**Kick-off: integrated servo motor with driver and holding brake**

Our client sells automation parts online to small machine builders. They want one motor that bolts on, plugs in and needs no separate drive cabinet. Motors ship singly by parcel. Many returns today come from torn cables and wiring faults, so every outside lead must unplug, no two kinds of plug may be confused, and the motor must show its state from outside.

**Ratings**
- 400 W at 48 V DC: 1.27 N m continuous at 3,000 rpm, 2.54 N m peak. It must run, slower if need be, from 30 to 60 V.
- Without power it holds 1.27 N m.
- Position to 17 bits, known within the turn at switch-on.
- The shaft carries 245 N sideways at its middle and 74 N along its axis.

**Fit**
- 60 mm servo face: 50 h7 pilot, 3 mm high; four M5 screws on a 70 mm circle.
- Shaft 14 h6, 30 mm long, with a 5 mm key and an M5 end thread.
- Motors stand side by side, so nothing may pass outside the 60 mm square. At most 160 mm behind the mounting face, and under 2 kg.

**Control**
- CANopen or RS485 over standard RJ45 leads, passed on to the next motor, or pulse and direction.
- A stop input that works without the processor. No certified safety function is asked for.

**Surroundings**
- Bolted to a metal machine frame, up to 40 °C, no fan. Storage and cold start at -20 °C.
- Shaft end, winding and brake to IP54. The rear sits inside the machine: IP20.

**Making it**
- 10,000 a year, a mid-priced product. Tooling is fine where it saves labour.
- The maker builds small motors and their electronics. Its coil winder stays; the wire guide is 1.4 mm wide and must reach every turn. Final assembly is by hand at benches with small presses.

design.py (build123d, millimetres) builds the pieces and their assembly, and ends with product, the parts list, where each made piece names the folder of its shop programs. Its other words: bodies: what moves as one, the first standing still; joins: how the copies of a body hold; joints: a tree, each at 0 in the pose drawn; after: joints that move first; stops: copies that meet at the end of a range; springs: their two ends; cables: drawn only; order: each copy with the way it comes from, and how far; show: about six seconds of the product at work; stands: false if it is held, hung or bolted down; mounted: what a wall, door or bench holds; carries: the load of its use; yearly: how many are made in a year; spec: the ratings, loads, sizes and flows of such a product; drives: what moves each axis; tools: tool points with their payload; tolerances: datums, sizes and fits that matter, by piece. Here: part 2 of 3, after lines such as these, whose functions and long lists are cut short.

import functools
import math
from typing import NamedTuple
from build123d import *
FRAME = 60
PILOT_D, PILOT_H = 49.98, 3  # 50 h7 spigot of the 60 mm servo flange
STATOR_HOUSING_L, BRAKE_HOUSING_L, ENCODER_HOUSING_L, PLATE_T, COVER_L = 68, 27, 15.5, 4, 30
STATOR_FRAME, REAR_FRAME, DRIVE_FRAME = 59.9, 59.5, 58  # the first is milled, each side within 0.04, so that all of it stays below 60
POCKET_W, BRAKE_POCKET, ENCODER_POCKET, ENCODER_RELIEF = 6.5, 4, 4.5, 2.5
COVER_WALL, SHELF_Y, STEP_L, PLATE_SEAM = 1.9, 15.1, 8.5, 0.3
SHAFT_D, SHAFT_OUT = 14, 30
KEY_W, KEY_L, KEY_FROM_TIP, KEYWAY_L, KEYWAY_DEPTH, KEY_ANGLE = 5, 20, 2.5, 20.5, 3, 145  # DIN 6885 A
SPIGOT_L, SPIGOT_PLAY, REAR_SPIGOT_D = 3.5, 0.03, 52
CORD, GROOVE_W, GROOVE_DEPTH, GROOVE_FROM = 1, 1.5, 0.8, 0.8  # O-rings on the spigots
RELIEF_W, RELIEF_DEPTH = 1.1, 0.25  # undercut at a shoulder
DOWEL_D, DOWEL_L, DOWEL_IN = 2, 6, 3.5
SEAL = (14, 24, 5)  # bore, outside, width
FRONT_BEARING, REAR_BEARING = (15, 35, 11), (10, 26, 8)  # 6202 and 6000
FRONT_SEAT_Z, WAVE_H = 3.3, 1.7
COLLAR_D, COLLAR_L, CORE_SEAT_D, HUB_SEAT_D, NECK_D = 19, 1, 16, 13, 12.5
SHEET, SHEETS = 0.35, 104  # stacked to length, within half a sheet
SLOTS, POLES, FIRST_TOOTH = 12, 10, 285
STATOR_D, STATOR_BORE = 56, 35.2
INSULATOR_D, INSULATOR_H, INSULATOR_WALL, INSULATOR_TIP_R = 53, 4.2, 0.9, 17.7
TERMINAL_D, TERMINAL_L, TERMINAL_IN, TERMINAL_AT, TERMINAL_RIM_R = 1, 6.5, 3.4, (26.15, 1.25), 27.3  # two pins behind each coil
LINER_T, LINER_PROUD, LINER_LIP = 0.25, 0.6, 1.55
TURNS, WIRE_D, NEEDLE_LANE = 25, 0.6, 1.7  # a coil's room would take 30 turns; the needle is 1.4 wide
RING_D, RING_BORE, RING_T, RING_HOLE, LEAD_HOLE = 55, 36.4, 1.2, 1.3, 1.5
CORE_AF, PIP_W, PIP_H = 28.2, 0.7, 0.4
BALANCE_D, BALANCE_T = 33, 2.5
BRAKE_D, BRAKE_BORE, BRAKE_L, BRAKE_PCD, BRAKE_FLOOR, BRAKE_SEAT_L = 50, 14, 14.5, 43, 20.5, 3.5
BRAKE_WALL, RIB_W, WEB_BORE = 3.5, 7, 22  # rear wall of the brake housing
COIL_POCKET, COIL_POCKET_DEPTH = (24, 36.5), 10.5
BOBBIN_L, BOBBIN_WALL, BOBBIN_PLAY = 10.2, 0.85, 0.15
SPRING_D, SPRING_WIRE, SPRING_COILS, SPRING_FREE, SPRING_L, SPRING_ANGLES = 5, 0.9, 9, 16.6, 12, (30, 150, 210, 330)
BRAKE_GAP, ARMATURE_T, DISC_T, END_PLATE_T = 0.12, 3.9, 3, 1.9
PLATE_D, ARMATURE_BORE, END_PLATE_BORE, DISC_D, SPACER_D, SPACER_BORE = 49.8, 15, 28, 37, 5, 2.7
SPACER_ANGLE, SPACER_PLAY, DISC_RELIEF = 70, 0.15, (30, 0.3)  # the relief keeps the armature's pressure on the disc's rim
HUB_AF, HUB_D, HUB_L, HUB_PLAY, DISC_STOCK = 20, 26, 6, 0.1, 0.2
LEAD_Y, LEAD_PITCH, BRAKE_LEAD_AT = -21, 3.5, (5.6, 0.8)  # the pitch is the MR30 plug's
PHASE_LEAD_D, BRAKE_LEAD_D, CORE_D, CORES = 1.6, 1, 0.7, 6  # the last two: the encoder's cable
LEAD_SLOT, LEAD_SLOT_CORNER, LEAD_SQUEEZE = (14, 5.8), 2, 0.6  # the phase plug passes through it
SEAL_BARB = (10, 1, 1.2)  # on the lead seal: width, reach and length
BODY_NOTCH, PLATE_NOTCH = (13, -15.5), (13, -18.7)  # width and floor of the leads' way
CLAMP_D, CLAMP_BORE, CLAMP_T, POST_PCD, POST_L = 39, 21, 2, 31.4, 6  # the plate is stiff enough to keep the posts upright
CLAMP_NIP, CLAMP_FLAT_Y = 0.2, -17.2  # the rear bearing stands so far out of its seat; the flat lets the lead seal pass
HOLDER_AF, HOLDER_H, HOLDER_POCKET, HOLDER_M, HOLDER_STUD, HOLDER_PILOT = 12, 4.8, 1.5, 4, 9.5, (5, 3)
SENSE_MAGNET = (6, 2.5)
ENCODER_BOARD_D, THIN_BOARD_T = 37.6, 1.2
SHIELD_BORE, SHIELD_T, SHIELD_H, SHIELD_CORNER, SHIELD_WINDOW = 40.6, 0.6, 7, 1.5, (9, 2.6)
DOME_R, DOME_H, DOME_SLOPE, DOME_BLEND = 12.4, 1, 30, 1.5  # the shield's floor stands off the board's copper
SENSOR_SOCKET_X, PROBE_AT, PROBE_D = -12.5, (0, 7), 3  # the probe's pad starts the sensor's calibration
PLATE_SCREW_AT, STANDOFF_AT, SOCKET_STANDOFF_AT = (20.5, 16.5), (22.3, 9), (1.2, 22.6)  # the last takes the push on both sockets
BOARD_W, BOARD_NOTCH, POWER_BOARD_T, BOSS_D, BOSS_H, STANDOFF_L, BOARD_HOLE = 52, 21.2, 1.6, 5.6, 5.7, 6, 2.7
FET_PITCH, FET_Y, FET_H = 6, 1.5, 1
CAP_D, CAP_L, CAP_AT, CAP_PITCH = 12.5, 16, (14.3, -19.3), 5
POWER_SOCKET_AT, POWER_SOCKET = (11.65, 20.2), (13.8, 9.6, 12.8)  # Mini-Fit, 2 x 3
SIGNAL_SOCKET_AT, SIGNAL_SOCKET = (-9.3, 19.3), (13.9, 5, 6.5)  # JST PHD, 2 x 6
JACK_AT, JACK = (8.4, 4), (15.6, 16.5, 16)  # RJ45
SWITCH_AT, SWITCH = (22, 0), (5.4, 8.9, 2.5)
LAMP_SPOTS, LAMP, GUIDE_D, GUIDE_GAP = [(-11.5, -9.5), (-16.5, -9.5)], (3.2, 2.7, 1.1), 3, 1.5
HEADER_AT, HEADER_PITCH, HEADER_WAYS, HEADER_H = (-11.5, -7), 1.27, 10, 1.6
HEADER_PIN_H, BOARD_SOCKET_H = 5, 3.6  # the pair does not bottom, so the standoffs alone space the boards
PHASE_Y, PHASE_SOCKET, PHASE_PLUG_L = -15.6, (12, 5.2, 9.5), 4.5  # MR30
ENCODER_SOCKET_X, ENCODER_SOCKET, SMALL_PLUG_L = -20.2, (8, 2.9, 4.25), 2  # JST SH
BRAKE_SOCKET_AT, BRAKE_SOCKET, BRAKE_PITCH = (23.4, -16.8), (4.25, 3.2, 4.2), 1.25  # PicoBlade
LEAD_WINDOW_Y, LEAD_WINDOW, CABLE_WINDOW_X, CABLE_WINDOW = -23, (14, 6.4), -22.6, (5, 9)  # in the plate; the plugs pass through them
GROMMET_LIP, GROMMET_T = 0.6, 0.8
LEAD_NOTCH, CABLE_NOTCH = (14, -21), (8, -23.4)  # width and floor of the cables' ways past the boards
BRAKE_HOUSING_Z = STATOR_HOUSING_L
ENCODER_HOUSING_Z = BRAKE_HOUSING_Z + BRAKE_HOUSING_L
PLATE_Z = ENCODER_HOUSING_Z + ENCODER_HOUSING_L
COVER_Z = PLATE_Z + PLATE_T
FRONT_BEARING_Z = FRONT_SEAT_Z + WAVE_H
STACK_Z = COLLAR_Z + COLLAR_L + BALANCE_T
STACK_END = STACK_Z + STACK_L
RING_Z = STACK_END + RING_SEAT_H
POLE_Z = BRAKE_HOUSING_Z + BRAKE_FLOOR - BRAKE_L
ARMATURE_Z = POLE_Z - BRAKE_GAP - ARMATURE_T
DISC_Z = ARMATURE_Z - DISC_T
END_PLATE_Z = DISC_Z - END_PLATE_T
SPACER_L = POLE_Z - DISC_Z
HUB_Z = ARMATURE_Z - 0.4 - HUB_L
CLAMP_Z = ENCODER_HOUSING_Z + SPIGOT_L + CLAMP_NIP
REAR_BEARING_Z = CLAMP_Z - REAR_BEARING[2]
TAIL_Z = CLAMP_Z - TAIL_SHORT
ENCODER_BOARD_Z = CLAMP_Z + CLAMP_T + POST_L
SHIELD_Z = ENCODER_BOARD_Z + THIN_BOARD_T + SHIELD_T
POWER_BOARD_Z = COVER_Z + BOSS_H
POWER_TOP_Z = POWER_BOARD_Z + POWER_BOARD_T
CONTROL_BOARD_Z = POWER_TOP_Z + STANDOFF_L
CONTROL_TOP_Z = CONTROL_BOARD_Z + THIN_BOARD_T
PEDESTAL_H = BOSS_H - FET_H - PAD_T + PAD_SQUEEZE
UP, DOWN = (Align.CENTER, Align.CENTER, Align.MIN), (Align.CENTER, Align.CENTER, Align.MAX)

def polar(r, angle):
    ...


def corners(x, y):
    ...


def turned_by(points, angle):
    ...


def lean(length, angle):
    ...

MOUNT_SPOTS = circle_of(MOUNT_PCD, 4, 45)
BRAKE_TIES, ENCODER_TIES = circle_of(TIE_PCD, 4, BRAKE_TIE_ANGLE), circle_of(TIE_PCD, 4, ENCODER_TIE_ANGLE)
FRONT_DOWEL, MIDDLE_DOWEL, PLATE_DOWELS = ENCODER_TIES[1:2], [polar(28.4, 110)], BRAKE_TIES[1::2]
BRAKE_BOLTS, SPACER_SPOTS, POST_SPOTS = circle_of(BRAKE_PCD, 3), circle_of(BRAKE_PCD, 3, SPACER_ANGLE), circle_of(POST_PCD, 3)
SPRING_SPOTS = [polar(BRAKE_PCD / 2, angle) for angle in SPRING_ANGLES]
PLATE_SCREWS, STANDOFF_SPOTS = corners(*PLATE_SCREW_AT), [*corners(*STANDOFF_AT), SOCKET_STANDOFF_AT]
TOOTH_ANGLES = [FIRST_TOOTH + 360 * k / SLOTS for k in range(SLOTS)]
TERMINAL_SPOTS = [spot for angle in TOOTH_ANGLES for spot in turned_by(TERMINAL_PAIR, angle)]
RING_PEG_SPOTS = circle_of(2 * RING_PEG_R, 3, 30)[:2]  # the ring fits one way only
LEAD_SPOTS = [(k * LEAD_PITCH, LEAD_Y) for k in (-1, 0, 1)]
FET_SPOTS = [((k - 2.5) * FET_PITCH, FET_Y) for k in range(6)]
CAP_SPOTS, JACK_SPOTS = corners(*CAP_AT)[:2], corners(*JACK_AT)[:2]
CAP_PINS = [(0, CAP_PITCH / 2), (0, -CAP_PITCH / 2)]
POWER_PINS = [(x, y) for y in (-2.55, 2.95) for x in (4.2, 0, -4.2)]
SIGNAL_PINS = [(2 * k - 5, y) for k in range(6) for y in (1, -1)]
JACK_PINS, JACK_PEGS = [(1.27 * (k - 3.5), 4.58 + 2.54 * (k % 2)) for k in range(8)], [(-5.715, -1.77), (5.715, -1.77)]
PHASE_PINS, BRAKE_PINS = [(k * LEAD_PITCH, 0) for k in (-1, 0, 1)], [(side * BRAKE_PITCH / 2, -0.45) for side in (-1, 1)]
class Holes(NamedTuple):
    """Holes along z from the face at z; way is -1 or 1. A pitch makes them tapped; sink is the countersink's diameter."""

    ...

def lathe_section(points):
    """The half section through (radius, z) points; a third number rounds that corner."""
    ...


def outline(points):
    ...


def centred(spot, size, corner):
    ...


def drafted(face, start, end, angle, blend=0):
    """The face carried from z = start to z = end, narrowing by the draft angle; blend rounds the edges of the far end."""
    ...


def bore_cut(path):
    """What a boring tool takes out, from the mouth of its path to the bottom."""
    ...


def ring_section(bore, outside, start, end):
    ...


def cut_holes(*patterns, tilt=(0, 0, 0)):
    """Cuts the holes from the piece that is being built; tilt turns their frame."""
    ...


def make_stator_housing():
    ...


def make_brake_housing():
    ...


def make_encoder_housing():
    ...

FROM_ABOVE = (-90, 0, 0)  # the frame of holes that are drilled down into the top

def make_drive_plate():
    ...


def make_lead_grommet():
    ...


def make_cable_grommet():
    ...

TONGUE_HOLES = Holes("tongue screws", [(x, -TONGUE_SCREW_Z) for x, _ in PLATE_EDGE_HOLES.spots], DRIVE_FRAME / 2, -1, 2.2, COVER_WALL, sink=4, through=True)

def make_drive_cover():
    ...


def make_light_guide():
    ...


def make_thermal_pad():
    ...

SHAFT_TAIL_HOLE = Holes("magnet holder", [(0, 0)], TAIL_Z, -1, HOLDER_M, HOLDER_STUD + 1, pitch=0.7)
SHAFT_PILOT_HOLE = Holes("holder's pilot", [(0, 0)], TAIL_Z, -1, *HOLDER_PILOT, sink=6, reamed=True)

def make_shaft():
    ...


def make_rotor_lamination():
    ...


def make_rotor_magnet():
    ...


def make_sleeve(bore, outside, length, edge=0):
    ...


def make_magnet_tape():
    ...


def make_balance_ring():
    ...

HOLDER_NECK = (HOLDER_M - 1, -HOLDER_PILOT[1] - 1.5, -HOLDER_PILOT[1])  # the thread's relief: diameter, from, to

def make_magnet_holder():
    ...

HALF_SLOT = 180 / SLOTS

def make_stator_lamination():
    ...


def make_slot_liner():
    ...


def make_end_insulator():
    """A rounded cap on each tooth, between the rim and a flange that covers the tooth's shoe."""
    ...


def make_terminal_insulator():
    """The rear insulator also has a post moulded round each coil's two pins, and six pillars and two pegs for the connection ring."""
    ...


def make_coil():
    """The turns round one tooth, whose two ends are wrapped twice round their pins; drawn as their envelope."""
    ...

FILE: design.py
# ================================================================ brake
BODY_EDGE = 0.5
BODY_D = BRAKE_D - 0.05
BRAKE_BODY_HOLES = [
    Holes("mounting screws", BRAKE_BOLTS, 0, 1, 3.4, BRAKE_L, through=True),
    Holes("spacer screws", SPACER_SPOTS, 0, 1, 2.5, 6, pitch=0.45, sink=2.9),
    Holes("spring pockets", SPRING_SPOTS, 0, 1, SPRING_D + 0.2, SPRING_L - BRAKE_GAP, flat=True),
]


def notch(width, floor, corner):
    """A notch from the rim on +x down to x = floor."""
    return [(FRAME / 2 - 3, -width / 2), (FRAME / 2 - 3, width / 2), (floor, width / 2, corner), (floor, -width / 2, corner)]


def plate_notches(spacers):
    """Ways for the mounting screws' heads, and one for the phase plug that runs into the nearest of them; the armature is also guided on the spacers."""
    heads = [turned_by(notch(6.6, BRAKE_PCD / 2 - 3.1, 3), 120 * k) for k in range(3)]
    guides = [turned_by(notch(SPACER_D + SPACER_PLAY, (BRAKE_PCD - SPACER_D) / 2 - 0.2, SPACER_D / 2), SPACER_ANGLE + 120 * k) for k in range(3)]
    left, right, floor, rim = BRAKE_BOLTS[2][0], PLATE_NOTCH[0] / 2, PLATE_NOTCH[1], 3 - FRAME / 2
    return heads + guides * spacers + [[(left, rim), (right, rim), (right, floor, 1.5), (left, floor)]]


def make_brake_body():
    with BuildPart() as body:
        add(make_sleeve(BRAKE_BORE, BODY_D, BRAKE_L))
        chamfer(body.edges().filter_by(GeomType.CIRCLE).group_by(SortBy.RADIUS)[-1], BODY_EDGE)
        revolve(ring_section(*COIL_POCKET, 0, COIL_POCKET_DEPTH), Axis.Z, mode=Mode.SUBTRACT)
        extrude(outline(turned_by(notch(BODY_NOTCH[0], -BODY_NOTCH[1], 3), -90)), amount=BRAKE_L, mode=Mode.SUBTRACT)
        cut_holes(*BRAKE_BODY_HOLES)
    return body.part


BOBBIN_R = (COIL_POCKET[0] / 2 + BOBBIN_PLAY, COIL_POCKET[1] / 2 - BOBBIN_PLAY)
BOBBIN_CORE_R, BOBBIN_ROOT = BOBBIN_R[0] + BOBBIN_WALL + 0.1, BOBBIN_WALL + 0.15


def make_bobbin():
    (bore, rim), core = BOBBIN_R, BOBBIN_CORE_R
    cheeks = [(rim, 0), (rim, BOBBIN_WALL), (core, BOBBIN_ROOT, 0.3), (core, BOBBIN_L - BOBBIN_ROOT, 0.3), (rim, BOBBIN_L - BOBBIN_WALL), (rim, BOBBIN_L)]
    with BuildPart() as bobbin:
        revolve(lathe_section([(bore + lean(BOBBIN_L, 0.6), 0), *cheeks, (bore, BOBBIN_L)]), Axis.Z)
    return bobbin.part


BRAKE_COIL_D = COIL_POCKET[1] - 0.8


def make_brake_coil():
    return make_sleeve(2 * BOBBIN_CORE_R, BRAKE_COIL_D, BOBBIN_L - 2 * BOBBIN_ROOT, 0.2)


def make_brake_spring():
    return make_sleeve(SPRING_D - 2 * SPRING_WIRE, SPRING_D, SPRING_L)


def make_armature():
    with BuildPart() as armature:
        with BuildSketch():
            Circle(PLATE_D / 2)
            Circle(ARMATURE_BORE / 2, mode=Mode.SUBTRACT)
            add([outline(points) for points in plate_notches(True)], mode=Mode.SUBTRACT)
        extrude(amount=ARMATURE_T)
    return armature.part


def make_end_plate():
    with BuildPart() as plate:
        with BuildSketch():
            Circle(PLATE_D / 2)
            Circle(END_PLATE_BORE / 2, mode=Mode.SUBTRACT)
            add([outline(points) for points in plate_notches(False)], mode=Mode.SUBTRACT)
            with Locations(*SPACER_SPOTS):
                Circle(SPACER_BORE / 2, mode=Mode.SUBTRACT)
        extrude(amount=END_PLATE_T)
    return plate.part


def make_spacer():
    return make_sleeve(SPACER_BORE, SPACER_D, SPACER_L)


def friction_disc_blank():
    front, rear = -DISC_STOCK, DISC_T + DISC_STOCK
    with BuildPart() as blank:
        revolve(bore_cut([(DISC_D / 2, front), (DISC_D / 2 - lean(rear - front, 1), rear)]), Axis.Z)
        revolve(bore_cut([(DISC_RELIEF[0] / 2, rear), (DISC_RELIEF[0] / 2 - 0.3, DISC_T - DISC_RELIEF[1])]), Axis.Z, mode=Mode.SUBTRACT)
        square = HUB_AF + HUB_PLAY + 2 * lean(rear - front, 0.6)
        add(drafted(centred((0, 0), (square, square), 2), rear, front, 0.6), mode=Mode.SUBTRACT)
    return blank.part


def make_friction_disc():
    with BuildPart() as disc:
        add(friction_disc_blank())
        Box(FRAME, FRAME, DISC_T, align=UP, mode=Mode.INTERSECT)  # faced sides
    return disc.part


HUB_EDGE = 0.3
HUB_PATH = [(HUB_AF / 2 - 0.5, HUB_L), (HUB_D / 2, HUB_L - 0.7), (HUB_D / 2, 0)]  # the cone leads the hub into the disc


def make_brake_hub():
    r = HUB_SEAT_D / 2
    with BuildPart() as hub:
        Box(HUB_AF, HUB_AF, HUB_L, align=UP)
        bore = [(r + HUB_EDGE, 0), (r, HUB_EDGE), (r, HUB_L - HUB_EDGE), (r + HUB_EDGE, HUB_L)]
        revolve(lathe_section(HUB_PATH + bore), Axis.Z, mode=Mode.INTERSECT)
    return hub.part


def lead_ways():
    """Three phase leads in a row, and the brake's pair beside them."""
    with BuildSketch() as ways:
        with GridLocations(LEAD_PITCH, 0, 3, 1):
            Circle(PHASE_LEAD_D / 2)
        with Locations(*corners(*BRAKE_LEAD_AT)[::3]):
            Circle(BRAKE_LEAD_D / 2)
    return ways.sketch


def make_lead_seal():
    """It is pushed in from the rear until its ends meet the brake body and its barb springs out. It is slit to take its leads; drawn shut."""
    (width, reach, length), edge = SEAL_BARB, LEAD_SLOT[1] / 2
    barb = outline([(edge - 1, 1), (edge - 1, -length), (edge - 0.2, -length), (edge + reach, -0.3), (edge + reach, 0), (edge, 0), (edge, 1)])
    with BuildPart() as seal:
        with BuildSketch():
            RectangleRounded(*[size + LEAD_SQUEEZE for size in LEAD_SLOT], LEAD_SLOT_CORNER + LEAD_SQUEEZE / 2)
        extrude(amount=BRAKE_WALL)
        chamfer(seal.faces().sort_by(Axis.Z)[0].edges(), LEAD_SQUEEZE / 2 + 0.05)
        extrude(Plane.YZ * barb, amount=width / 2, both=True)
        extrude(lead_ways(), amount=BRAKE_WALL, mode=Mode.SUBTRACT)
    return seal.part


# ================================================================ encoder
CLAMP_FLAT = [(-12, CLAMP_FLAT_Y), (-12, CLAMP_FLAT_Y - 3), (12, CLAMP_FLAT_Y - 3), (12, CLAMP_FLAT_Y)]


def make_clamp_plate():
    with BuildPart() as plate:
        add(make_sleeve(CLAMP_BORE, CLAMP_D, CLAMP_T))
        extrude(outline(CLAMP_FLAT), amount=CLAMP_T, mode=Mode.SUBTRACT)
        with Locations(*POST_SPOTS):
            Hole(BOARD_HOLE / 2)
    return plate.part


SHIELD_WINDOW_Z = SHIELD_T + THIN_BOARD_T + ENCODER_SOCKET[1] / 2


def shield_wall(off):
    """The cup's outline, so far outside its inner face. Only the rim of its floor lies on the board, where that has no copper."""
    r, floor, foot = SHIELD_BORE / 2 + off, SHIELD_T - off, DOME_R + lean(off, DOME_SLOPE / 2)
    dome = [(0, floor - DOME_H), (foot - lean(DOME_H, 90 - DOME_SLOPE), floor - DOME_H, DOME_BLEND + off), (foot, floor, DOME_BLEND + SHIELD_T - off)]
    return dome + [(r, floor, SHIELD_CORNER + off), (r, SHIELD_H), (0, SHIELD_H)]


def make_encoder_shield():
    with BuildPart() as shield:
        revolve(lathe_section(shield_wall(SHIELD_T)), Axis.Z)
        revolve(lathe_section(shield_wall(0)), Axis.Z, mode=Mode.SUBTRACT)
        with Locations(*POST_SPOTS):
            Hole(BOARD_HOLE / 2)
        with Locations(PROBE_AT):
            Hole(PROBE_D / 2)
        with BuildSketch(Plane.YZ):  # the encoder cable's way, open to the rim
            with Locations((0, SHIELD_WINDOW_Z - SHIELD_WINDOW[1] / 2)):
                RectangleRounded(SHIELD_WINDOW[0], SHIELD_H, 1, align=(Align.CENTER, Align.MIN))
        extrude(amount=-SHIELD_BORE, mode=Mode.SUBTRACT)
    return shield.part


# ================================================================ boards
def shifted(points, spots):
    return [(x + dx, y + dy) for dx, dy in spots for x, y in points]


def bare_board(face, thickness, *drills):
    with BuildPart() as board:
        extrude(face, amount=thickness)
        for d, spots in drills:
            with Locations(*spots):
                Hole(d / 2)
    return board.part


def edge_notch(width, floor, angle):
    """A cable's way in the board's edge that faces the angle; the board lifts out past the cable."""
    return turned_by([(BOARD_W / 2, -width / 2, 0.8), (-floor, -width / 2, 1), (-floor, width / 2, 1), (BOARD_W / 2, width / 2, 0.8)], angle)


def power_board_outline():
    quarter = [(BOARD_W / 2, BOARD_NOTCH, 1), (BOARD_NOTCH, BOARD_NOTCH, 2.5), (BOARD_NOTCH, BOARD_W / 2, 1)]
    first, second, third, fourth = [turned_by(quarter, 90 * k) for k in range(4)]
    return outline(first + second + edge_notch(*CABLE_NOTCH, 180) + third + edge_notch(*LEAD_NOTCH, 270) + fourth)


def control_board_outline():
    """Cut away for the power socket above, and for the bus capacitors and the motor's plugs below."""
    half, low = BOARD_W / 2, CAP_AT[1] + CAP_D / 2 + 0.5
    right, shelf = SOCKET_STANDOFF_AT[0] + 3.2, SHELF_Y - 0.3
    upper = [(half, shelf, 1), (right, shelf, 1), (right, half, 1), (-BOARD_NOTCH, half, 1), (-BOARD_NOTCH, BOARD_NOTCH, 2.5), (-half, BOARD_NOTCH, 1)]
    return outline(upper + edge_notch(*CABLE_NOTCH, 180) + [(-half, low, 1), (half, low, 1)])


def make_connection_ring():
    return bare_board(Face(Wire.make_circle(RING_D / 2), [Wire.make_circle(RING_BORE / 2)]), RING_T, (RING_HOLE, TERMINAL_SPOTS + RING_PEG_SPOTS), (LEAD_HOLE, LEAD_SPOTS))


def make_encoder_board():
    return bare_board(Face(Wire.make_circle(ENCODER_BOARD_D / 2)), THIN_BOARD_T, (BOARD_HOLE, POST_SPOTS))


def make_power_board():
    pins = [(1.4, shifted(POWER_PINS, [POWER_SOCKET_AT])), (1.2, shifted(CAP_PINS, CAP_SPOTS)), (1.8, shifted(PHASE_PINS, [(0, PHASE_Y)]))]
    pins.append((0.5, shifted(turned_by(BRAKE_PINS, 90), [BRAKE_SOCKET_AT])))
    return bare_board(power_board_outline(), POWER_BOARD_T, (BOARD_HOLE, STANDOFF_SPOTS), *pins)


def make_control_board():
    pins = [(0.75, shifted(SIGNAL_PINS, [SIGNAL_SOCKET_AT])), (0.9, shifted(JACK_PINS, JACK_SPOTS)), (3.45, shifted(JACK_PEGS, JACK_SPOTS))]
    return bare_board(control_board_outline(), THIN_BOARD_T, (BOARD_HOLE, STANDOFF_SPOTS), *pins)


# ================================================================ bought parts of the boards; each stands on z = 0
def solder_pins(spots, d, length):
    with Locations(*spots):
        Cylinder(d / 2, length, align=DOWN)


def make_mosfet():
    with BuildPart() as mosfet:
        Box(5.15, 5.9, FET_H, align=UP)
        with GridLocations(1.27, 0, 4, 1):
            Box(0.45, 6.3, 0.25, align=UP)
    return mosfet.part


def make_angle_sensor():
    with BuildPart() as chip:
        Box(4.4, 5, 1.1, align=UP)
        with GridLocations(0, 0.65, 1, 8):
            Box(6.4, 0.25, 0.2, align=UP)
    return chip.part


def make_bus_capacitor():
    r = CAP_D / 2
    with BuildPart() as capacitor:
        revolve(bore_cut([(r, 0, 0.5), (r, 2), (r - 0.5, 2.6), (r, 3.2), (r, CAP_L, 0.6)]), Axis.Z)
        solder_pins(CAP_PINS, 0.8, POWER_BOARD_T + 1)
    return capacitor.part


def make_power_socket():
    _, depth, height = POWER_SOCKET
    with BuildPart() as socket:
        Box(*POWER_SOCKET, align=UP)
        with Locations((0, 0, height)), GridLocations(4.2, 4.2, 3, 2):
            Box(3.7, 3.7, 10, align=DOWN, mode=Mode.SUBTRACT)
        with GridLocations(4.2, 4.2, 3, 2):
            Box(1.1, 1.1, height - 2.5, align=UP)
        extrude(Plane.YZ * outline([(depth / 2, height - 3.4), (depth / 2 + 1.4, height - 3.4), (depth / 2, height)]), amount=1.7, both=True)  # catch
        solder_pins(POWER_PINS, 1.2, POWER_BOARD_T + 1.7)
    return socket.part


def make_signal_socket():
    width, depth, height = SIGNAL_SOCKET
    with BuildPart() as socket:
        Box(*SIGNAL_SOCKET, align=UP)
        with Locations((0, 0, height)):
            Box(width - 1, depth - 1, height - 1.5, align=DOWN, mode=Mode.SUBTRACT)
        with Locations((0, depth / 2, height)):
            Box(4, 2, 3, align=DOWN, mode=Mode.SUBTRACT)  # key
        with Locations(*SIGNAL_PINS):
            Box(0.5, 0.5, height - 1, align=UP)
        solder_pins(SIGNAL_PINS, 0.6, THIN_BOARD_T + 1.4)
    return socket.part


def make_bus_jack():
    with BuildPart() as jack:
        Box(*JACK, align=UP)
        with BuildSketch(Plane.XY.offset(JACK[2])):  # RJ45 mouth to IEC 60603-7
            with Locations((0, 1.5)):
                Rectangle(11.9, 6.9)
            with Locations((0, -2)):
                Rectangle(6.3, 3.2)
                Rectangle(4.1, 6.2)
        extrude(amount=-13, mode=Mode.SUBTRACT)
        with Locations((0, 4.7, 2)), GridLocations(1.02, 0, 8, 1):
            Box(0.45, 0.8, 9, align=UP)
        solder_pins(JACK_PINS, 0.5, THIN_BOARD_T + 1.4)
        solder_pins(JACK_PEGS, 3.2, THIN_BOARD_T + 1.4)
    return jack.part


def make_address_switch():
    with BuildPart() as switch:
        Box(*SWITCH, align=UP)
        with Locations((0, 0, SWITCH[2])), GridLocations(0, 1.27, 1, 6):
            Box(2.4, 0.8, 0.6, align=DOWN, mode=Mode.SUBTRACT)
        with Locations((0.6, 0, SWITCH[2])), GridLocations(0, 1.27, 1, 6):
            Box(0.9, 0.7, 0.7, align=DOWN)
    return switch.part


def make_lamp():
    with BuildPart() as lamp:
        Box(*LAMP, align=UP)
    return lamp.part


def make_board_header():
    with BuildPart() as header:
        Box(HEADER_WAYS * HEADER_PITCH, 3.4, HEADER_H, align=UP)
        with GridLocations(HEADER_PITCH, HEADER_PITCH, HEADER_WAYS, 2):
            Box(0.4, 0.4, HEADER_PIN_H, align=UP)
    return header.part


def make_board_socket():
    with BuildPart() as socket:
        Box(HEADER_WAYS * HEADER_PITCH + 0.4, 3, BOARD_SOCKET_H, align=UP)
        with Locations((0, 0, 0.3)), GridLocations(HEADER_PITCH, HEADER_PITCH, HEADER_WAYS, 2):
            Box(0.4, 0.4, STANDOFF_L, align=UP, mode=Mode.SUBTRACT)
    return socket.part


def keyed_outline(size, wall=0):
    """A shell's outline with two corners cut off, so that its plug fits one way only."""
    x, y = size[0] / 2 - wall, size[1] / 2 - wall
    cut = y * 0.6
    return outline([(x, y), (-x, y), (-x, cut - y), (cut - x, -y), (x - cut, -y), (x, cut - y)])


def make_keyed_socket(size, pins=(), pin_d=0):
    with BuildPart() as socket:
        extrude(keyed_outline(size), amount=size[2])
        extrude(Pos(0, 0, size[2] / 3) * keyed_outline(size, 0.5), amount=size[2], mode=Mode.SUBTRACT)
        if pins:
            solder_pins(pins, pin_d, POWER_BOARD_T + 0.6)
    return socket.part


def make_keyed_plug(size, grip):
    """It shares its socket's origin."""
    with BuildPart() as plug:
        extrude(Pos(0, 0, size[2] / 3) * keyed_outline(size, 0.48), amount=size[2] * 2 / 3)
        extrude(Pos(0, 0, size[2]) * keyed_outline(size, 0.1), amount=grip)
    return plug.part


# ================================================================ standard parts
def make_bearing_rings(size, edge):
    bore, outside, width = size[0] / 2, size[1] / 2, size[2]
    land, lip = bore + 0.32 * (outside - bore), outside - 0.22 * (outside - bore)
    race, ball = (bore + outside) / 2, 0.3 * (outside - bore)
    with BuildPart() as inner:
        revolve(lathe_section([(bore, 0, edge), (land, 0), (land, width), (bore, width, edge)]), Axis.Z)
        with Locations((0, 0, width / 2)):
            Torus(race, ball + 0.02, mode=Mode.SUBTRACT)
    with BuildPart() as outer:
        side = [(land + 0.05, 0.4), (lip, 0.4), (lip, 0), (outside, 0, edge)]
        revolve(lathe_section(side + [(r, width - z, *corner) for r, z, *corner in side[::-1]]), Axis.Z)
        with Locations((0, 0, width / 2)):
            Torus(race, ball)
    return inner.part, outer.part


def make_shaft_seal():
    r, outside, w = SEAL[0] / 2, SEAL[1] / 2, SEAL[2]
    case = [(outside - 0.3, 0), (outside, 0.5), (outside, w - 0.6), (outside - 0.6, w), (outside - 1.2, w), (outside - 1.4, 1.4)]
    lips = [(r + 1.5, 1.4), (r + 1.3, 2.1), (r + 2.2, 3), (r + 2.2, 3.8), (r + 1.2, w - 0.3), (r, 3.6), (r + 0.9, 1.3), (r, 0.4), (r + 1.1, 0)]
    with BuildPart() as seal:
        revolve(lathe_section(case + lips), Axis.Z)
    return seal.part


def make_wave_washer():
    thick, turns = 0.4, [math.radians(10 * k) for k in range(36)]
    wave = (WAVE_H - thick) / 2
    rims = [Edge.make_spline([(r * math.cos(a), r * math.sin(a), wave + wave * math.cos(3 * a)) for a in turns], periodic=True) for r in (14.5, 17.3)]
    with BuildPart() as washer:
        extrude(Face.make_surface_from_curves(*rims), amount=thick, dir=(0, 0, 1))
    return washer.part


def make_o_ring(bore):
    with BuildPart() as ring:
        Torus((bore + CORD) / 2, CORD / 2)
    return ring.part


def make_key():
    with BuildPart() as key:
        with BuildSketch():
            SlotOverall(KEY_L, KEY_W)
        extrude(amount=KEY_W)
        chamfer(key.edges().filter_by(Plane.XY), 0.25)
    return key.part


def make_pin(d, length):
    with BuildPart() as pin:
        Cylinder(d / 2, length, align=UP)
        chamfer(pin.edges().filter_by(GeomType.CIRCLE), 0.2)
    return pin.part


def make_screw(d, length, head, hexagon=0):
    """The head is given by its half section; it has a hexagon socket, or else a cross recess."""
    top, neck = head[0][1], head[-1][1]
    with BuildPart() as screw:
        revolve(bore_cut([*head, (d / 2, neck), (d / 2, 0.12 * d - length), (0.38 * d, -length)]), Axis.Z)
        with BuildSketch(Plane.XY.offset(top)):
            if hexagon:
                RegularPolygon(hexagon / 2, 6, major_radius=False)
            else:
                Rectangle(d, 0.25 * d)
                Rectangle(0.25 * d, d)
        extrude(amount=-0.45 * d, mode=Mode.SUBTRACT)
    return screw.part


def make_cap_screw(length):
    return make_screw(3, length, [(2.45, 3), (2.75, 2.7), (2.75, 0)], 2.5)


def make_countersunk_screw():
    return make_screw(2.5, 10, [(2.8, 0), (1.3, -1.5)], 1.5)


def make_tongue_screw():
    return make_screw(2, 6, [(1.9, 0), (1.05, -0.85)])


def make_button_screw(length):
    return make_screw(2.5, length, [(1.2, 1.5), (1.9, 1.1), (2.35, 0.4), (2.35, 0)], 1.5)


def make_pan_screw(length):
    return make_screw(2.5, length, [(1.45, 2.1), (2.15, 1.6), (2.5, 0.9), (2.5, 0)])


STUD_L = 6


def make_standoff(length):
    with BuildPart() as standoff:
        with BuildSketch():
            RegularPolygon(2.5, 6, major_radius=False, rotation=30)
        extrude(amount=length)
        Cylinder(1.25, STUD_L, align=DOWN)
        with Locations((0, 0, length)):
            Cylinder(1.25, length - 1.5, align=DOWN, mode=Mode.SUBTRACT)
    return standoff.part


# ================================================================ assembly
AXIS_HEIGHT = STATOR_FRAME / 2
MOTOR = Location(Plane(origin=(0, 0, AXIS_HEIGHT), x_dir=(0, 1, 0), z_dir=(1, 0, 0)))


def at(z, spot=(0, 0), turn=0, flip=False):
    """A place at station z; flip turns the piece's z to the front."""
    return MOTOR * Pos(*spot, z) * Rot(0, 0, turn) * Rot(180 * flip, 0, 0)


def each(piece, z, spots, **how):
    return [at(z, spot, **how) * piece for spot in spots]


def around(piece, z, angles, r=0):
    return [at(z, polar(r, angle), angle) * piece for angle in angles]


def stacked(piece, turn=0):
    return [at(STACK_Z + k * SHEET, turn=turn) * piece for k in range(SHEETS)]


if __name__ == "__main__":
    front_inner, front_outer = make_bearing_rings(FRONT_BEARING, 0.6)
    rear_inner, rear_outer = make_bearing_rings(REAR_BEARING, 0.4)
    balance_ring, dowel = make_balance_ring(), make_pin(DOWEL_D, DOWEL_L)
    countersunk, tongue_screw = make_countersunk_screw(), make_tongue_screw()
    small_socket, small_plug = make_keyed_socket(ENCODER_SOCKET), make_keyed_plug(ENCODER_SOCKET, SMALL_PLUG_L)
    bobbin_z = POLE_Z + COIL_POCKET_DEPTH - BOBBIN_L
    key_place = at(KEY_FROM_TIP - SHAFT_OUT + KEY_L / 2, turn=KEY_ANGLE) * Pos(SHAFT_D / 2 - KEYWAY_DEPTH, 0, 0) * Rot(0, 90, 0)
    sensor_place = at(ENCODER_BOARD_Z - ENCODER_SOCKET[1] / 2, (SENSOR_SOCKET_X + ENCODER_SOCKET[2] / 2, 0), -90) * Rot(90, 0, 0)
    phase_place, brake_place, encoder_place = at(POWER_TOP_Z, (0, PHASE_Y)), at(POWER_TOP_Z, BRAKE_SOCKET_AT, 90), at(CONTROL_TOP_Z, (ENCODER_SOCKET_X, 0), 90)

    assembly = Compound(children=[
        at(0) * make_stator_housing(),  # Stator housing-1
        at(BRAKE_HOUSING_Z) * make_brake_housing(),  # Brake housing-1
        at(ENCODER_HOUSING_Z) * make_encoder_housing(),  # Encoder housing-1
        at(PLATE_Z) * make_drive_plate(),  # Drive plate-1
        at(COVER_Z) * make_drive_cover(),  # Drive cover-1
        *each(make_cap_screw(30), ENCODER_HOUSING_Z - BRAKE_POCKET, BRAKE_TIES),  # Brake housing screw
        *each(make_cap_screw(16), PLATE_Z - ENCODER_POCKET, ENCODER_TIES),  # Encoder housing screw
        *each(countersunk, COVER_Z, PLATE_SCREWS),  # Plate screw
        *each(countersunk, PLATE_Z, MOUNT_SPOTS, flip=True),  # Cover screw
        *[at(COVER_Z) * Rot(*FROM_ABOVE) * Pos(x, y, TONGUE_HOLES.z - 0.1) * tongue_screw for x, y in TONGUE_HOLES.spots],  # Tongue screw
        *each(dowel, BRAKE_HOUSING_Z - DOWEL_IN, FRONT_DOWEL),  # Dowel
        *each(dowel, ENCODER_HOUSING_Z - DOWEL_IN, MIDDLE_DOWEL),  # Dowel
        *each(dowel, PLATE_Z - DOWEL_IN, PLATE_DOWELS),  # Dowel
        at(BRAKE_HOUSING_Z - GROOVE_FROM - GROOVE_W / 2) * make_o_ring(STATOR_D - 2 * CORD),  # Front O-ring-1
        at(ENCODER_HOUSING_Z + GROOVE_FROM + GROOVE_W / 2) * make_o_ring(REAR_SPIGOT_D - 2 * CORD),  # Rear O-ring-1
        at(-PILOT_H) * make_shaft_seal(),  # Shaft seal-1

        *stacked(make_stator_lamination()),  # Stator lamination
        at(STACK_Z, flip=True) * make_end_insulator(),  # End insulator-1
        at(STACK_END) * make_terminal_insulator(),  # Terminal insulator-1
        *each(make_pin(TERMINAL_D, TERMINAL_L), STACK_END + INSULATOR_H - TERMINAL_IN, TERMINAL_SPOTS),  # Terminal pin
        *around(make_slot_liner(), STACK_Z - LINER_PROUD, [angle + HALF_SLOT for angle in TOOTH_ANGLES]),  # Slot liner
        *around(make_coil(), STACK_Z, TOOTH_ANGLES),  # Coil
        at(RING_Z) * make_connection_ring(),  # Connection ring-1

        at(0, turn=KEY_ANGLE) * make_shaft(),  # Shaft-1
        key_place * make_key(),  # Key-1
        *stacked(make_rotor_lamination(), KEY_ANGLE),  # Rotor lamination
        *around(make_rotor_magnet(), STACK_Z, [KEY_ANGLE + 360 * k / POLES for k in range(POLES)], CORE_AF / 2),  # Rotor magnet
        at(STACK_Z) * make_magnet_tape(),  # Magnet tape-1
        at(STACK_Z - BALANCE_T) * balance_ring,  # Balance ring-1
        at(STACK_END) * balance_ring,  # Balance ring-2
        at(FRONT_SEAT_Z) * make_wave_washer(),  # Wave washer-1
        at(FRONT_BEARING_Z) * front_inner,  # Front bearing inner-1
        at(FRONT_BEARING_Z) * front_outer,  # Front bearing outer-1
        at(REAR_BEARING_Z) * rear_inner,  # Rear bearing inner-1
        at(REAR_BEARING_Z) * rear_outer,  # Rear bearing outer-1

        at(POLE_Z) * make_brake_body(),  # Brake body-1
        at(bobbin_z) * make_bobbin(),  # Bobbin-1
        at(bobbin_z + BOBBIN_ROOT) * make_brake_coil(),  # Brake coil-1
        *each(make_brake_spring(), POLE_Z - BRAKE_GAP, SPRING_SPOTS),  # Brake spring
        at(ARMATURE_Z) * make_armature(),  # Armature-1
        at(DISC_Z, turn=KEY_ANGLE) * make_friction_disc(),  # Friction disc-1
        at(HUB_Z, turn=KEY_ANGLE) * make_brake_hub(),  # Brake hub-1

        at(END_PLATE_Z) * make_end_plate(),  # End plate-1
        *each(make_spacer(), DISC_Z, SPACER_SPOTS),  # Spacer
        *each(make_button_screw(14), END_PLATE_Z, SPACER_SPOTS, flip=True),  # Spacer screw
        *each(make_cap_screw(20), POLE_Z, BRAKE_BOLTS, flip=True),  # Brake screw
        at(BRAKE_HOUSING_Z + BRAKE_FLOOR, (0, LEAD_Y)) * make_lead_seal(),  # Lead seal-1

        at(CLAMP_Z) * make_clamp_plate(),  # Clamp plate-1
        *each(make_standoff(POST_L), CLAMP_Z + CLAMP_T, POST_SPOTS),  # Encoder post
        at(CLAMP_Z, turn=KEY_ANGLE) * make_magnet_holder(),  # Magnet holder-1
        at(CLAMP_Z + HOLDER_H - HOLDER_POCKET) * make_pin(*SENSE_MAGNET),  # Encoder magnet-1
        at(ENCODER_BOARD_Z + THIN_BOARD_T, flip=True) * make_encoder_board(),  # Encoder board-1
        at(ENCODER_BOARD_Z, flip=True) * make_angle_sensor(),  # Angle sensor-1
        sensor_place * small_socket,  # Sensor socket-1
        sensor_place * small_plug,  # Encoder plug-1
        at(SHIELD_Z, flip=True) * make_encoder_shield(),  # Encoder shield-1
        *each(make_button_screw(5), SHIELD_Z, POST_SPOTS),  # Shield screw

        at(PLATE_Z, (0, LEAD_WINDOW_Y)) * make_lead_grommet(),  # Lead grommet-1
        at(PLATE_Z, (CABLE_WINDOW_X, 0)) * make_cable_grommet(),  # Cable grommet-1
        at(COVER_Z + PEDESTAL_H, (0, FET_Y)) * make_thermal_pad(),  # Thermal pad-1
        at(POWER_BOARD_Z) * make_power_board(),  # Power board-1
        *each(make_mosfet(), POWER_BOARD_Z, FET_SPOTS, flip=True),  # MOSFET
        *each(make_bus_capacitor(), POWER_TOP_Z, CAP_SPOTS),  # Bus capacitor
        at(POWER_TOP_Z, POWER_SOCKET_AT) * make_power_socket(),  # Power socket-1
        at(POWER_TOP_Z, HEADER_AT) * make_board_header(),  # Board header-1
        phase_place * make_keyed_socket(PHASE_SOCKET, PHASE_PINS, 1.6),  # Phase socket-1
        phase_place * make_keyed_plug(PHASE_SOCKET, PHASE_PLUG_L),  # Phase plug-1
        brake_place * make_keyed_socket(BRAKE_SOCKET, BRAKE_PINS, 0.4),  # Brake socket-1
        brake_place * make_keyed_plug(BRAKE_SOCKET, SMALL_PLUG_L),  # Brake plug-1
        *each(make_standoff(STANDOFF_L), POWER_TOP_Z, STANDOFF_SPOTS),  # Standoff
        at(CONTROL_BOARD_Z) * make_control_board(),  # Control board-1
        at(CONTROL_BOARD_Z, HEADER_AT, flip=True) * make_board_socket(),  # Board socket-1
        at(CONTROL_TOP_Z, SIGNAL_SOCKET_AT) * make_signal_socket(),  # Signal socket-1
        *each(make_bus_jack(), CONTROL_TOP_Z, JACK_SPOTS),  # Bus jack
        at(CONTROL_TOP_Z, SWITCH_AT) * make_address_switch(),  # Address switch-1
        *each(make_lamp(), CONTROL_TOP_Z, LAMP_SPOTS),  # Lamp
        encoder_place * small_socket,  # Encoder socket-1
        encoder_place * small_plug,  # Encoder plug-2
        *each(make_pan_screw(4), CONTROL_TOP_Z, STANDOFF_SPOTS),  # Board screw
        *each(make_light_guide(), COVER_Z + COVER_L - COVER_WALL, LAMP_SPOTS),  # Light guide
    ])


# ================================================================ product
def world(x, y, z):
    return [z, x, y + AXIS_HEIGHT]


def copies(name, count):
    return [f"{name}-{k + 1}" for k in range(count)]


def made(folder, material, finish, **more):
    return {"folder": folder, "material": material, "finish": finish, **more}


def bought(name, material, finish, grams, **more):
    return {"bought": name, "material": material, "finish": finish, "grams": grams, **more}


def thread(male, d, pitch, start, end):
    return {"male": male, "d": d, "pitch": pitch, "from": [0, 0, start], "to": [0, 0, end]}


def standoff(length):
    threads = [thread(True, 2.5, 0.45, 0, -STUD_L), thread(False, 2.5, 0.45, length, 1.5)]
    return bought(f"male-female hexagon standoff M2.5 x {length} + {STUD_L}, 5 across flats, brass", "brass", "brass", 0.2 * length, threads=threads)


def held_thickness(r, thickness, band):
    """The rear face lies within plus or minus band of its place over the front face, gauged at radius r."""
    return {"datums": [[0, r, 0]], "features": [{"at": [0, r, thickness], "place": band}]}


def cable(name, d, finish, *way):
    """way: (x, y, station, direction), in the motor's frame."""
    return {"name": name, "d": d, "finish": finish, "through": [["frame", world(x, y, z), [heading[2], heading[0], heading[1]]] for x, y, z, heading in way]}


BACK, FORTH = (0, 0, 1), (0, 0, -1)
SWERVE_Z = (CLAMP_Z - 2, CLAMP_Z + 6)  # here the leads move outward, past the encoder's shield


def arch(start, end, z, r):
    """A cable that rises at start bends over from station z and comes down at end: the loop gives the slack to pull its plug."""
    length = math.dist(start, end)
    ux, uy = (end[0] - start[0]) / length, (end[1] - start[1]) / length
    bends = [(start, 1, angle) for angle in (0, 45, 90)] + [(end, -1, angle) for angle in (90, 45, 0)[length < 2.1 * r:]]
    return [(x + side * ux * r * (1 - c), y + side * uy * r * (1 - c), z + r * s, (ux * s, uy * s, side * c)) for (x, y), side, angle in bends for c, s in [polar(1, angle)]]


def bow(x, ys, end, r, angle, straight):
    """A rising cable swings out toward -x and back by station end, and on its way out moves from one y to the other."""
    c, s = polar(1, angle)
    side, rise = r * (1 - c), r * s
    out, half, middle = 2 * side + straight * s, 2 * rise + straight * c, sum(ys) / 2
    return [(x, ys[0], end - 2 * half, BACK), (x - out / 2, middle, end - 1.5 * half, (-s, 1.5 * (ys[1] - ys[0]) / (2 * r * math.radians(angle) + straight), c)),
            (x - out, ys[1], end - half, BACK), (x - out / 2, ys[1], end - half / 2, (s, 0, c))]


def phase_lead(k, name, colour):
    """The bow and the straight over the plug give the 6.4 mm by which the plug is lifted out."""
    x, r, plug = LEAD_SPOTS[k][0], 3 * PHASE_LEAD_D, POWER_TOP_Z + PHASE_SOCKET[2] + PHASE_PLUG_L
    motor = [(x, LEAD_Y, z, BACK) for z in (RING_Z + RING_T, POLE_Z, SWERVE_Z[0])] + [(x, LEAD_WINDOW_Y, SWERVE_Z[1], BACK)]
    loop = bow(x, (LEAD_WINDOW_Y, PHASE_Y - 2 * r), plug + 0.8, 5, 62, 1) + arch((x, PHASE_Y - 2 * r), (x, PHASE_Y), plug + 0.8, r)
    return cable(f"phase {name}, 1 mm2 FEP", PHASE_LEAD_D, f"{colour} plastic", *motor, *loop, (x, PHASE_Y, plug, FORTH))


def brake_lead(side, name, colour):
    """From the coil through the seal and the grommet, then over the bus capacitor to the plug."""
    x, off, r = BRAKE_LEAD_AT[0], side * BRAKE_LEAD_AT[1], 4
    rim, over = -math.sqrt((BRAKE_COIL_D / 2) ** 2 - x**2), POWER_TOP_Z + CAP_L + 1.5
    pin = (BRAKE_SOCKET_AT[0], BRAKE_SOCKET_AT[1] + side * BRAKE_PITCH / 2)
    motor = [(x, rim, POLE_Z + 3.3 + off, (0, -1, 0)), (x, LEAD_Y + off, POLE_Z + 3.3 + rim - LEAD_Y, BACK), (x, LEAD_Y + off, SWERVE_Z[0], BACK)]
    plate = [(x, LEAD_WINDOW_Y + off, z, BACK) for z in (SWERVE_Z[1], POWER_TOP_Z)]
    loop = arch((x, LEAD_WINDOW_Y + off), pin, over - r, r) + [(*pin, POWER_TOP_Z + BRAKE_SOCKET[2] + SMALL_PLUG_L, FORTH)]
    return cable(f"brake {name}, 0.14 mm2 FEP", BRAKE_LEAD_D, f"{colour} plastic", *motor, *plate, *loop)


def encoder_core(k, name, colour):
    y, z, r, out = k - (CORES - 1) / 2, ENCODER_BOARD_Z - ENCODER_SOCKET[1] / 2, 2.2, (-1, 0, 0)
    sensor = [(x, y, z, out) for x in (SENSOR_SOCKET_X - ENCODER_SOCKET[2] / 2 - SMALL_PLUG_L, CABLE_WINDOW_X + r)]
    plate = [(CABLE_WINDOW_X, y, station, BACK) for station in (z + r, COVER_Z + GROMMET_T)] + [(ENCODER_SOCKET_X - 2 * r, y, POWER_TOP_Z, BACK)]
    loop = arch((ENCODER_SOCKET_X - 2 * r, y), (ENCODER_SOCKET_X, y), CONTROL_TOP_Z + ENCODER_SOCKET[2] + SMALL_PLUG_L, r)
    return cable(f"encoder {name}", CORE_D, f"{colour} plastic", *sensor, *plate, *loop)


def put(names, way=None, travel=30, **more):
    return {"put": [names] if isinstance(names, str) else names, **({"from": way, "travel": travel} if way else {}), **more}


def group(name, *steps):
    return {"group": name, "steps": list(steps)}


REAR, FRONT, ABOVE = [1, 0, 0], [-1, 0, 0], [0, 0, 1]
STATOR_SHEETS, ROTOR_SHEETS = copies("Stator lamination", SHEETS), copies("Rotor lamination", SHEETS)
COILS, LINERS, MAGNETS = copies("Coil", SLOTS), copies("Slot liner", SLOTS), copies("Rotor magnet", POLES)
TERMINALS, INSULATORS = copies("Terminal pin", 2 * SLOTS), ["End insulator-1", "Terminal insulator-1"]
POWER_FRONT = copies("MOSFET", 6)
POWER_REAR = [*copies("Bus capacitor", 2), "Power socket-1", "Board header-1", "Phase socket-1", "Brake socket-1"]
CONTROL_REAR = ["Signal socket-1", *copies("Bus jack", 2), "Address switch-1", *copies("Lamp", 2), "Encoder socket-1"]
GROMMETS = ["Lead grommet-1", "Cable grommet-1"]
BLACK = "#2d2e34 paint"

product = {
    "name": "Integrated servo motor with brake, 60 mm frame, 400 W, 48 V",
    "yearly": 10000,
    "pieces": {
        "Stator housing": made("stator_housing", "aluminium A380", BLACK),  # painted before it is machined, so that its four milled sides stay bare
        "Brake housing": made("brake_housing", "aluminium A380", "#c3c6d0 paint"),
        "Encoder housing": made("encoder_housing", "aluminium A380", BLACK),
        "Drive plate": made("drive_plate", "aluminium A380", "aluminium"),
        "Drive cover": made("drive_cover", "aluminium A380", BLACK),
        "Shaft": made("shaft", "steel C45", "bright steel", threads=[thread(False, HOLDER_M, 0.7, TAIL_Z - SHAFT_PILOT_HOLE.drill_depth, TAIL_Z - SHAFT_TAIL_HOLE.depth)]),
        "Stator lamination": made("stator_lamination", "electrical steel M270-35A", "grey steel"),
        "Rotor lamination": made("rotor_lamination", "electrical steel M270-35A", "grey steel"),
        "End insulator": made("end_insulator", "PPS-GF40", "black plastic"),
        "Terminal insulator": made("terminal_insulator", "PPS-GF40", "black plastic"),
        "Slot liner": made("slot_liner", "PET", "#bfe0d2 plastic"),  # polyester film between polyester fleeces, class F
        "Balance ring": made("balance_ring", "brass C360", "brass"),
        "Brake body": made("brake_body", "free-cutting steel 11SMnPb30", "zinc steel"),
        "Bobbin": made("bobbin", "PPS-GF40", "black plastic"),
        "Brake spring": made("brake_spring", "spring steel", "bright steel"),
        "Armature": made("armature", "mild steel S235", "grey steel"),
        "End plate": made("end_plate", "mild steel S235", "grey steel"),
        "Spacer": made("spacer", "stainless steel 303", "stainless steel"),
        "Friction disc": made("friction_disc", "bakelite", "#5a4632 plastic"),  # phenolic friction compound with a static friction of 0.3 at the least
        "Brake hub": made("brake_hub", "steel C45", "blackened steel"),
        "Lead seal": made("lead_seal", "silicone", "black rubber"),
        "Lead grommet": made("lead_grommet", "silicone", "black rubber"),
        "Cable grommet": made("cable_grommet", "silicone", "black rubber"),
        "Clamp plate": made("clamp_plate", "steel DC01", "zinc steel"),
        "Magnet holder": made("magnet_holder", "brass C360", "brass", threads=[thread(True, HOLDER_M, 0.7, HOLDER_NECK[1], -HOLDER_STUD)]),
        "Encoder shield": made("encoder_shield", "steel DC01", "zinc steel"),
        "Thermal pad": made("thermal_pad", "silicone", "#7fa6c9 rubber"),  # filled for 3 W/m K
        "Light guide": made("light_guide", "PC", "clear"),
        "Connection ring": made("connection_ring", "FR4", "green"),
        "Encoder board": made("encoder_board", "FR4", "green"),
        "Power board": made("power_board", "FR4", "green"),
        "Control board": made("control_board", "FR4", "green"),
        "Coil": bought(f"enamelled copper winding wire {WIRE_D} mm, class F, {TURNS} turns", "copper", "copper", 6.2),
        "Terminal pin": bought(f"solder pin {TERMINAL_D} x {TERMINAL_L}, tinned brass, knurled shank", "brass", "tin", 0.04),
        "Brake coil": bought("enamelled copper winding wire 0.17 mm, 1035 turns, 24 V 7.5 W", "copper", "copper", 21),
        "Rotor magnet": bought("NdFeB N38SH loaf magnet 8.2 x 3 x 36.4", "neodymium", "nickel", 6.4),
        "Magnet tape": bought("glass banding tape 0.15 mm, epoxy B-stage", "glass cloth", "#d8c690 plastic", 1.1),
        "Encoder magnet": {"bought": "MAGNET 6x2.5", "finish": "nickel"},  # magnetised across its diameter
        "Front bearing inner": {"bought": "BEARING 6202"},
        "Front bearing outer": {"bought": "BEARING 6202"},
        "Rear bearing inner": {"bought": "BEARING 6000"},
        "Rear bearing outer": {"bought": "BEARING 6000"},
        "Wave washer": bought("wave spring washer for bearing 6202, 34.6 x 29 x 0.4, 60 N", "spring steel", "bright steel", 0.88, flexible=True),
        "Shaft seal": bought("rotary shaft seal 14 x 24 x 5, type AS, nbr", "rubber", "black rubber", 3.5),
        "Front O-ring": {"bought": "ORING 54x1"},
        "Rear O-ring": {"bought": "ORING 50x1"},
        "Key": bought("parallel key DIN6885 A 5 x 5 x 20, steel C45", "steel C45", "dark grey steel", 3.7),
        "Dowel": {"bought": "ISO2338 2x6"},
        "Brake housing screw": {"bought": "ISO4762 M3x30", "finish": "zinc steel"},
        "Encoder housing screw": {"bought": "ISO4762 M3x16", "finish": "zinc steel"},
        "Brake screw": {"bought": "ISO4762 M3x20", "finish": "zinc steel"},
        "Spacer screw": {"bought": "ISO7380 M2.5x14", "finish": "zinc steel"},
        "Plate screw": {"bought": "ISO10642 M2.5x10", "finish": "zinc steel"},
        "Cover screw": {"bought": "ISO10642 M2.5x10", "finish": "zinc steel"},
        "Tongue screw": bought("countersunk screw ISO 7046 M2 x 6, cross recess", "stainless steel", "stainless steel", 0.16, threads=[thread(True, 2, 0.4, -1.2, -6)]),
        "Shield screw": {"bought": "ISO7380 M2.5x5", "finish": "zinc steel"},
        "Board screw": {"bought": "ISO7045 M2.5x4", "finish": "zinc steel"},
        "Encoder post": standoff(POST_L),
        "Standoff": standoff(STANDOFF_L),
        "MOSFET": bought("MOSFET BSC070N10NS5, 100 V 80 A, TDSON-8", "epoxy", "black plastic", 0.1),
        "Angle sensor": bought("magnetic angle sensor MT6835, 3.3 V, read at 17 bits, TSSOP-16", "epoxy", "black plastic", 0.06),
        "Bus capacitor": bought("polymer capacitor 220 uF 80 V, 3.5 A ripple, 12.5 x 16", "aluminium", "#20242c plastic", 3),
        "Power socket": bought("Mini-Fit Plus header 2 x 3, upright, high-current contacts, 11 A a pin", "nylon", "#ece8dc plastic", 2.4),
        "Signal socket": bought("JST PHD header 2 x 6, upright", "nylon", "white plastic", 0.6),
        "Bus jack": bought("RJ45 jack 8P8C, upright, 16 high", "nylon", "black plastic", 3.2),
        "Address switch": bought("DIP switch, 6 ways, 1.27 mm pitch", "nylon", "#b3261e plastic", 0.25),
        "Lamp": bought("chip LED 1210, red and green, 1.1 high", "epoxy", "white plastic", 0.02),
        "Board header": bought("pin header 2x10, 1.27 mm pitch, surface mount", "nylon", "black plastic", 0.3),
        "Board socket": bought("pin header, female 2x10, 1.27 mm pitch, 3.6 mm high", "nylon", "black plastic", 0.3),
        "Phase socket": bought("MR30 board socket, 3 poles, 15 A, 30 A peak", "nylon", "yellow plastic", 1.3),
        "Phase plug": bought("MR30 cable plug, 3 poles, 15 A, 30 A peak", "nylon", "yellow plastic", 1.4),
        "Brake socket": bought("Molex PicoBlade header, 2 poles, upright, 125 V 1 A", "nylon", "#ece8dc plastic", 0.12),
        "Brake plug": bought("Molex PicoBlade plug, 2 poles, 125 V 1 A", "nylon", "white plastic", 0.06),
        "Encoder socket": bought("JST SH header, 6 poles, upright", "nylon", "#ece8dc plastic", 0.12),
        "Sensor socket": bought("JST SH header, 6 poles, side entry", "nylon", "#ece8dc plastic", 0.12),
        "Encoder plug": bought("JST SH plug, 6 poles", "nylon", "white plastic", 0.06),
    },
    "bodies": {
        "frame": ["Stator housing-1"],
        "rotor": ["Shaft-1", "Key-1", *ROTOR_SHEETS, *MAGNETS, "Magnet tape-1", *copies("Balance ring", 2), "Front bearing inner-1", "Rear bearing inner-1",
                  "Brake hub-1", "Friction disc-1", "Magnet holder-1", "Encoder magnet-1"],
        "armature": ["Armature-1"],
    },
    "joins": [
        # The laminations are baked together by their bonding varnish.
        # The stator is shrunk into its housing on retaining compound, which holds it when the hot housing lets go; only the fit is listed
        *[[a, b, "glue"] for sheets in (STATOR_SHEETS, ROTOR_SHEETS) for a, b in zip(sheets, sheets[1:])],
        *[[sheet, "Stator housing-1", "press"] for sheet in STATOR_SHEETS[math.ceil(RELIEF_W / SHEET):]],
        *[[sheet, "Shaft-1", "press"] for sheet in ROTOR_SHEETS],
        # Impregnating varnish bonds coils, liners and insulators to the stack; only the insulators' bond is listed
        ["End insulator-1", STATOR_SHEETS[0], "glue"],
        ["Terminal insulator-1", STATOR_SHEETS[-1], "glue"],
        *[[coil, insulator, "tie"] for coil in COILS for insulator in INSULATORS],
        *[["Terminal insulator-1", pin, "overmould"] for pin in TERMINALS],
        *[[pin, other, "solder"] for k, pin in enumerate(TERMINALS) for other in (COILS[k // 2], "Connection ring-1")],
        # The magnets are bonded on the core's flats, between its pips, and banded; the bond is listed at the rings that they end on
        *[[magnet, ring, "glue"] for magnet in MAGNETS for ring in copies("Balance ring", 2)],
        *[["Magnet tape-1", magnet, "glue"] for magnet in MAGNETS],
        *[[name, "Shaft-1", "press"] for name in ("Key-1", "Balance ring-1", "Balance ring-2", "Brake hub-1", "Front bearing inner-1", "Rear bearing inner-1")],
        ["Encoder magnet-1", "Magnet holder-1", "glue"],
        # The magnet holder and all screws and posts go in with thread locker, which is not listed
        ["Shaft seal-1", "Stator housing-1", "press"],
        ["Lead seal-1", "Brake housing-1", "snap"],
        *[[grommet, "Drive plate-1", "snap"] for grommet in GROMMETS],
        *[[dowel, housing, "press"] for dowel, housing in zip(copies("Dowel", 4), ("Stator housing-1", "Brake housing-1", "Encoder housing-1", "Encoder housing-1"))],
        ["Brake coil-1", "Bobbin-1", "linked"],
        ["Bobbin-1", "Brake body-1", "glue"],  # potted in epoxy
        ["Thermal pad-1", "Drive plate-1", "glue"],  # by its adhesive side
        *[[name, "Encoder board-1", "solder"] for name in ("Angle sensor-1", "Sensor socket-1")],
        *[[name, "Power board-1", "solder"] for name in POWER_FRONT + POWER_REAR],
        *[[name, "Control board-1", "solder"] for name in CONTROL_REAR + ["Board socket-1"]],
        ["Phase plug-1", "Phase socket-1", "press"],
        ["Brake plug-1", "Brake socket-1", "press"],
        ["Encoder plug-1", "Sensor socket-1", "press"],
        ["Encoder plug-2", "Encoder socket-1", "press"],
        *[[guide, "Drive cover-1", "glue"] for guide in copies("Light guide", 2)],
    ],
    "joints": [
        {"name": "brake", "type": "slide", "on": "frame", "moves": "armature", "at": world(0, 0, ARMATURE_Z), "axis": REAR, "range": [0, BRAKE_GAP]},  # the air gap; the brake coil pulls across it
        {"name": "shaft", "type": "hinge", "on": "frame", "moves": "rotor", "at": world(0, 0, 0), "axis": REAR, "after": {"brake": BRAKE_GAP}},
    ],
    "stops": [
        {"joint": "brake", "at": 0, "between": ["Armature-1", "Friction disc-1"]},
        {"joint": "brake", "at": BRAKE_GAP, "between": ["Armature-1", "Brake body-1"]},
    ],
    "springs": [
        {"copy": f"Brake spring-{k + 1}", "from": ["frame", world(*spot, POLE_Z - BRAKE_GAP + SPRING_L)], "to": ["armature", world(*spot, POLE_Z - BRAKE_GAP)]}
        for k, spot in enumerate(SPRING_SPOTS)
    ],
    "drives": [
        {"joint": "shaft", "by": [STATOR_SHEETS[SHEETS // 2], "Rotor magnet-1"], "rated": 1.27, "peak": 2.54, "speed": 18000, "brake": True},
    ],
    "tools": [{"on": "Shaft-1", "at": world(0, 0, -SHAFT_OUT / 2), "payload_kg": 25}],
    # Rails:    48 V (30 to 60), 10 A and 20 A at peak, from the power socket through the fuse;
    #           12 V 0.3 A from the LM5164, and from it the switched 12 V of the gate drivers; 3.3 V 0.4 A from the AP63203 for logic and sensors.
    # Motor:    six MOSFETs behind the FD6288 gate driver, by the phase plug and three leads to the connection ring; 8.3 V per 1000 rpm, 0.3 ohm.
    # Brake:    the whole supply for 0.1 s to open, then 24 V 0.31 A, by a 0.5 A fuse, the brake plug and two leads. Two switches in series chop it,
    #           so that one may fail shorted; only pulses reach their driver, so that a stuck pin closes the brake.
    #           Springs of 198 N hold 1.97 N m at a friction of 0.3. At 100 C the coil pulls 285 N across the gap at 24 V, and 220 N across a worn 0.3 at 48 V.
    # Encoder:  3.3 V and SPI from the processor, by the six-core cable.
    # Stop:     the button's closed contact feeds input 1 of the signal socket, whose coupler holds the switched 12 V on. When it opens, the bridge
    #           and the brake lose their gate supply, whatever the processor does. It is one channel, not a rated safe torque off.
    #           A loss of supply closes the brake by its springs.
    # Heat:     the rating holds with the flange on a metal machine frame; the power board's sensor folds the current back at 85 C.
    "cables": [
        *[phase_lead(k, name, colour) for k, (name, colour) in enumerate(zip("UVW", ("red", "white", "black")))],
        brake_lead(1, "plus", "orange"),
        brake_lead(-1, "minus", "blue"),
        *[encoder_core(k, *core) for k, core in enumerate(zip(("GND", "MISO", "MOSI", "SCK", "CS", "3.3 V"), ("black", "green", "blue", "yellow", "white", "red")))],
    ],
    "order": [
        put("Stator housing-1"),
        group("stator",
              put(STATOR_SHEETS[0]),
              *[put(sheet, REAR, 5) for sheet in STATOR_SHEETS[1:]],
              put(LINERS, REAR, 45),
              put("End insulator-1", FRONT, 10),
              group("terminals", put("Terminal insulator-1"), put(TERMINALS, REAR, 10)),  # they leave the mould as one
              put("@terminals", REAR, 10),
              put(COILS, in_place="wound"),
              put("Connection ring-1", REAR, 10)),  # its three leads, with their plug, are soldered in and trimmed to 0.5 beforehand
        put("@stator", REAR, 60),  # into the housing at 150 C
        put("Wave washer-1", REAR, 70),
        put("Dowel-1", REAR, 10),
